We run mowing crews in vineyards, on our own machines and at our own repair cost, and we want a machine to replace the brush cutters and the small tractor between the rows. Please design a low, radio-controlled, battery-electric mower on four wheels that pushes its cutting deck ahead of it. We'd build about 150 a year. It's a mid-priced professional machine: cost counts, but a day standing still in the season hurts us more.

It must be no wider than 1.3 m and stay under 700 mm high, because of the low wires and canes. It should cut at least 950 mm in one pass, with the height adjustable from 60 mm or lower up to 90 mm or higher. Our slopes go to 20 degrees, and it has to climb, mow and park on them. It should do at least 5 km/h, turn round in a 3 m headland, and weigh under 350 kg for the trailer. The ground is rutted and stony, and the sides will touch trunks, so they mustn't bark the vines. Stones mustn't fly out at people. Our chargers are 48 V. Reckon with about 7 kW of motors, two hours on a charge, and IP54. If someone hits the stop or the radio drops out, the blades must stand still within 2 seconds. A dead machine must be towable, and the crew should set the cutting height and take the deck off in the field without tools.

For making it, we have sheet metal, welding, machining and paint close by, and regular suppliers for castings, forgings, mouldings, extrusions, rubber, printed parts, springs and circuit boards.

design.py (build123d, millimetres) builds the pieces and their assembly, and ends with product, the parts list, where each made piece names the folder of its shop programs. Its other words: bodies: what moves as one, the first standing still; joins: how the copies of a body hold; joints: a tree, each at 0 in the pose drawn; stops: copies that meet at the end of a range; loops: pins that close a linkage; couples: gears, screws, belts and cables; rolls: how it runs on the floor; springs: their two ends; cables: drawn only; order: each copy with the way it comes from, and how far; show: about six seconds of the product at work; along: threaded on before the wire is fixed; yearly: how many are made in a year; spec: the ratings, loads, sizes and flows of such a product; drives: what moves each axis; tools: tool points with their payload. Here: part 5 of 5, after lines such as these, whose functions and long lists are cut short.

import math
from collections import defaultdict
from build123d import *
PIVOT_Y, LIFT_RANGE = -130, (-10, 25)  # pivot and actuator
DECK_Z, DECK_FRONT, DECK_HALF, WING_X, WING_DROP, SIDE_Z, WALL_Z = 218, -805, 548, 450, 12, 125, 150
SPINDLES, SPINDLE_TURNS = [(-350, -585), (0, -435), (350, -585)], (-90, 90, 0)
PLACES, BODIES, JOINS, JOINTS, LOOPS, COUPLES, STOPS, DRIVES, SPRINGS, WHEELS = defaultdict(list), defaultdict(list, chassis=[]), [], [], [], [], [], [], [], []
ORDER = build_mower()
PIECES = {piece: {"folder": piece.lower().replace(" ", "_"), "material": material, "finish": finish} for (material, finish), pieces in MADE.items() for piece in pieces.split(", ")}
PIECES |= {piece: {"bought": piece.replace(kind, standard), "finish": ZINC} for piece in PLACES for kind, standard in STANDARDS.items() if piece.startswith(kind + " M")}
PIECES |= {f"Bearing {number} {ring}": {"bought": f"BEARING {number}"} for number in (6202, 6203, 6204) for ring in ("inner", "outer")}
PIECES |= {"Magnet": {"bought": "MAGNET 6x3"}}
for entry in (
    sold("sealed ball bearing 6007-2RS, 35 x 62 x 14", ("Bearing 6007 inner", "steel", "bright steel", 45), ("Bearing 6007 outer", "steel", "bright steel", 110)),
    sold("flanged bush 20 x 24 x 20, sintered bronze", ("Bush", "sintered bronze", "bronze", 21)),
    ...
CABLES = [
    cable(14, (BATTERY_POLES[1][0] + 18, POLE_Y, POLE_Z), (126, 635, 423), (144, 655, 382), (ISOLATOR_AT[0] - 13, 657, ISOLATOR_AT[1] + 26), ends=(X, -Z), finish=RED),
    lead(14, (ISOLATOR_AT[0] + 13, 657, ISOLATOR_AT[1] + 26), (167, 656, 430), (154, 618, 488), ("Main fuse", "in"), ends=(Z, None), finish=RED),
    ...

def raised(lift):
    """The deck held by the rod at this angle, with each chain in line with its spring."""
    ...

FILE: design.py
product = {
    "name": "Vineyard mowing robot",
    "yearly": 150,
    "pieces": PIECES,
    "bodies": dict(BODIES),
    "joins": JOINS,
    "joints": JOINTS,
    "loops": LOOPS,
    "couples": COUPLES,
    "springs": SPRINGS,
    "stops": STOPS,
    "drives": DRIVES,
    "rolls": {"along": [0, -1, 0], "wheels": WHEELS},
    "tools": [{"on": "Deck top-1", "at": [0, SPINDLES[0][1], DECK_Z], "payload_kg": 10}],  # wet cuttings and soil
    "cables": CABLES,
    "order": ORDER,
    "show": [
        {"move": raised(0), "seconds": 0.4},
        {"move": raised(12) | {"left steering": 25, "right steering": 19}, "seconds": 0.7},
        {"move": raised(LIFT_RANGE[1]) | {"left steering": 50, "right steering": 33, "left caster": -40, "right caster": -40}, "seconds": 0.7},
        {"move": raised(12) | {"left steering": -33, "right steering": -50, "left caster": 30, "right caster": 30}, "seconds": 0.9},
        {"move": raised(0) | {"left steering": 0, "right steering": 0, "left caster": 0, "right caster": 0}, "seconds": 0.7},
        {"move": {"actuator rod": 0}, "seconds": 0.4},
        {"move": {"roll": 1500, "left spindle": -2520, "middle spindle": -2520, "right spindle": -2520, "left roller": 360, "right roller": -360, "fan": 1440}, "seconds": 2.6, "steady": True},
    ],
    # the board lies in a sealed box, and every other electric part is sealed; splash wall, bulkhead and drip tray keep cuttings and rain off them
    "spec": {"grams": 280000, "volts": 48, "watts": 7000, "ip": 54, "run_hours": 2},
}
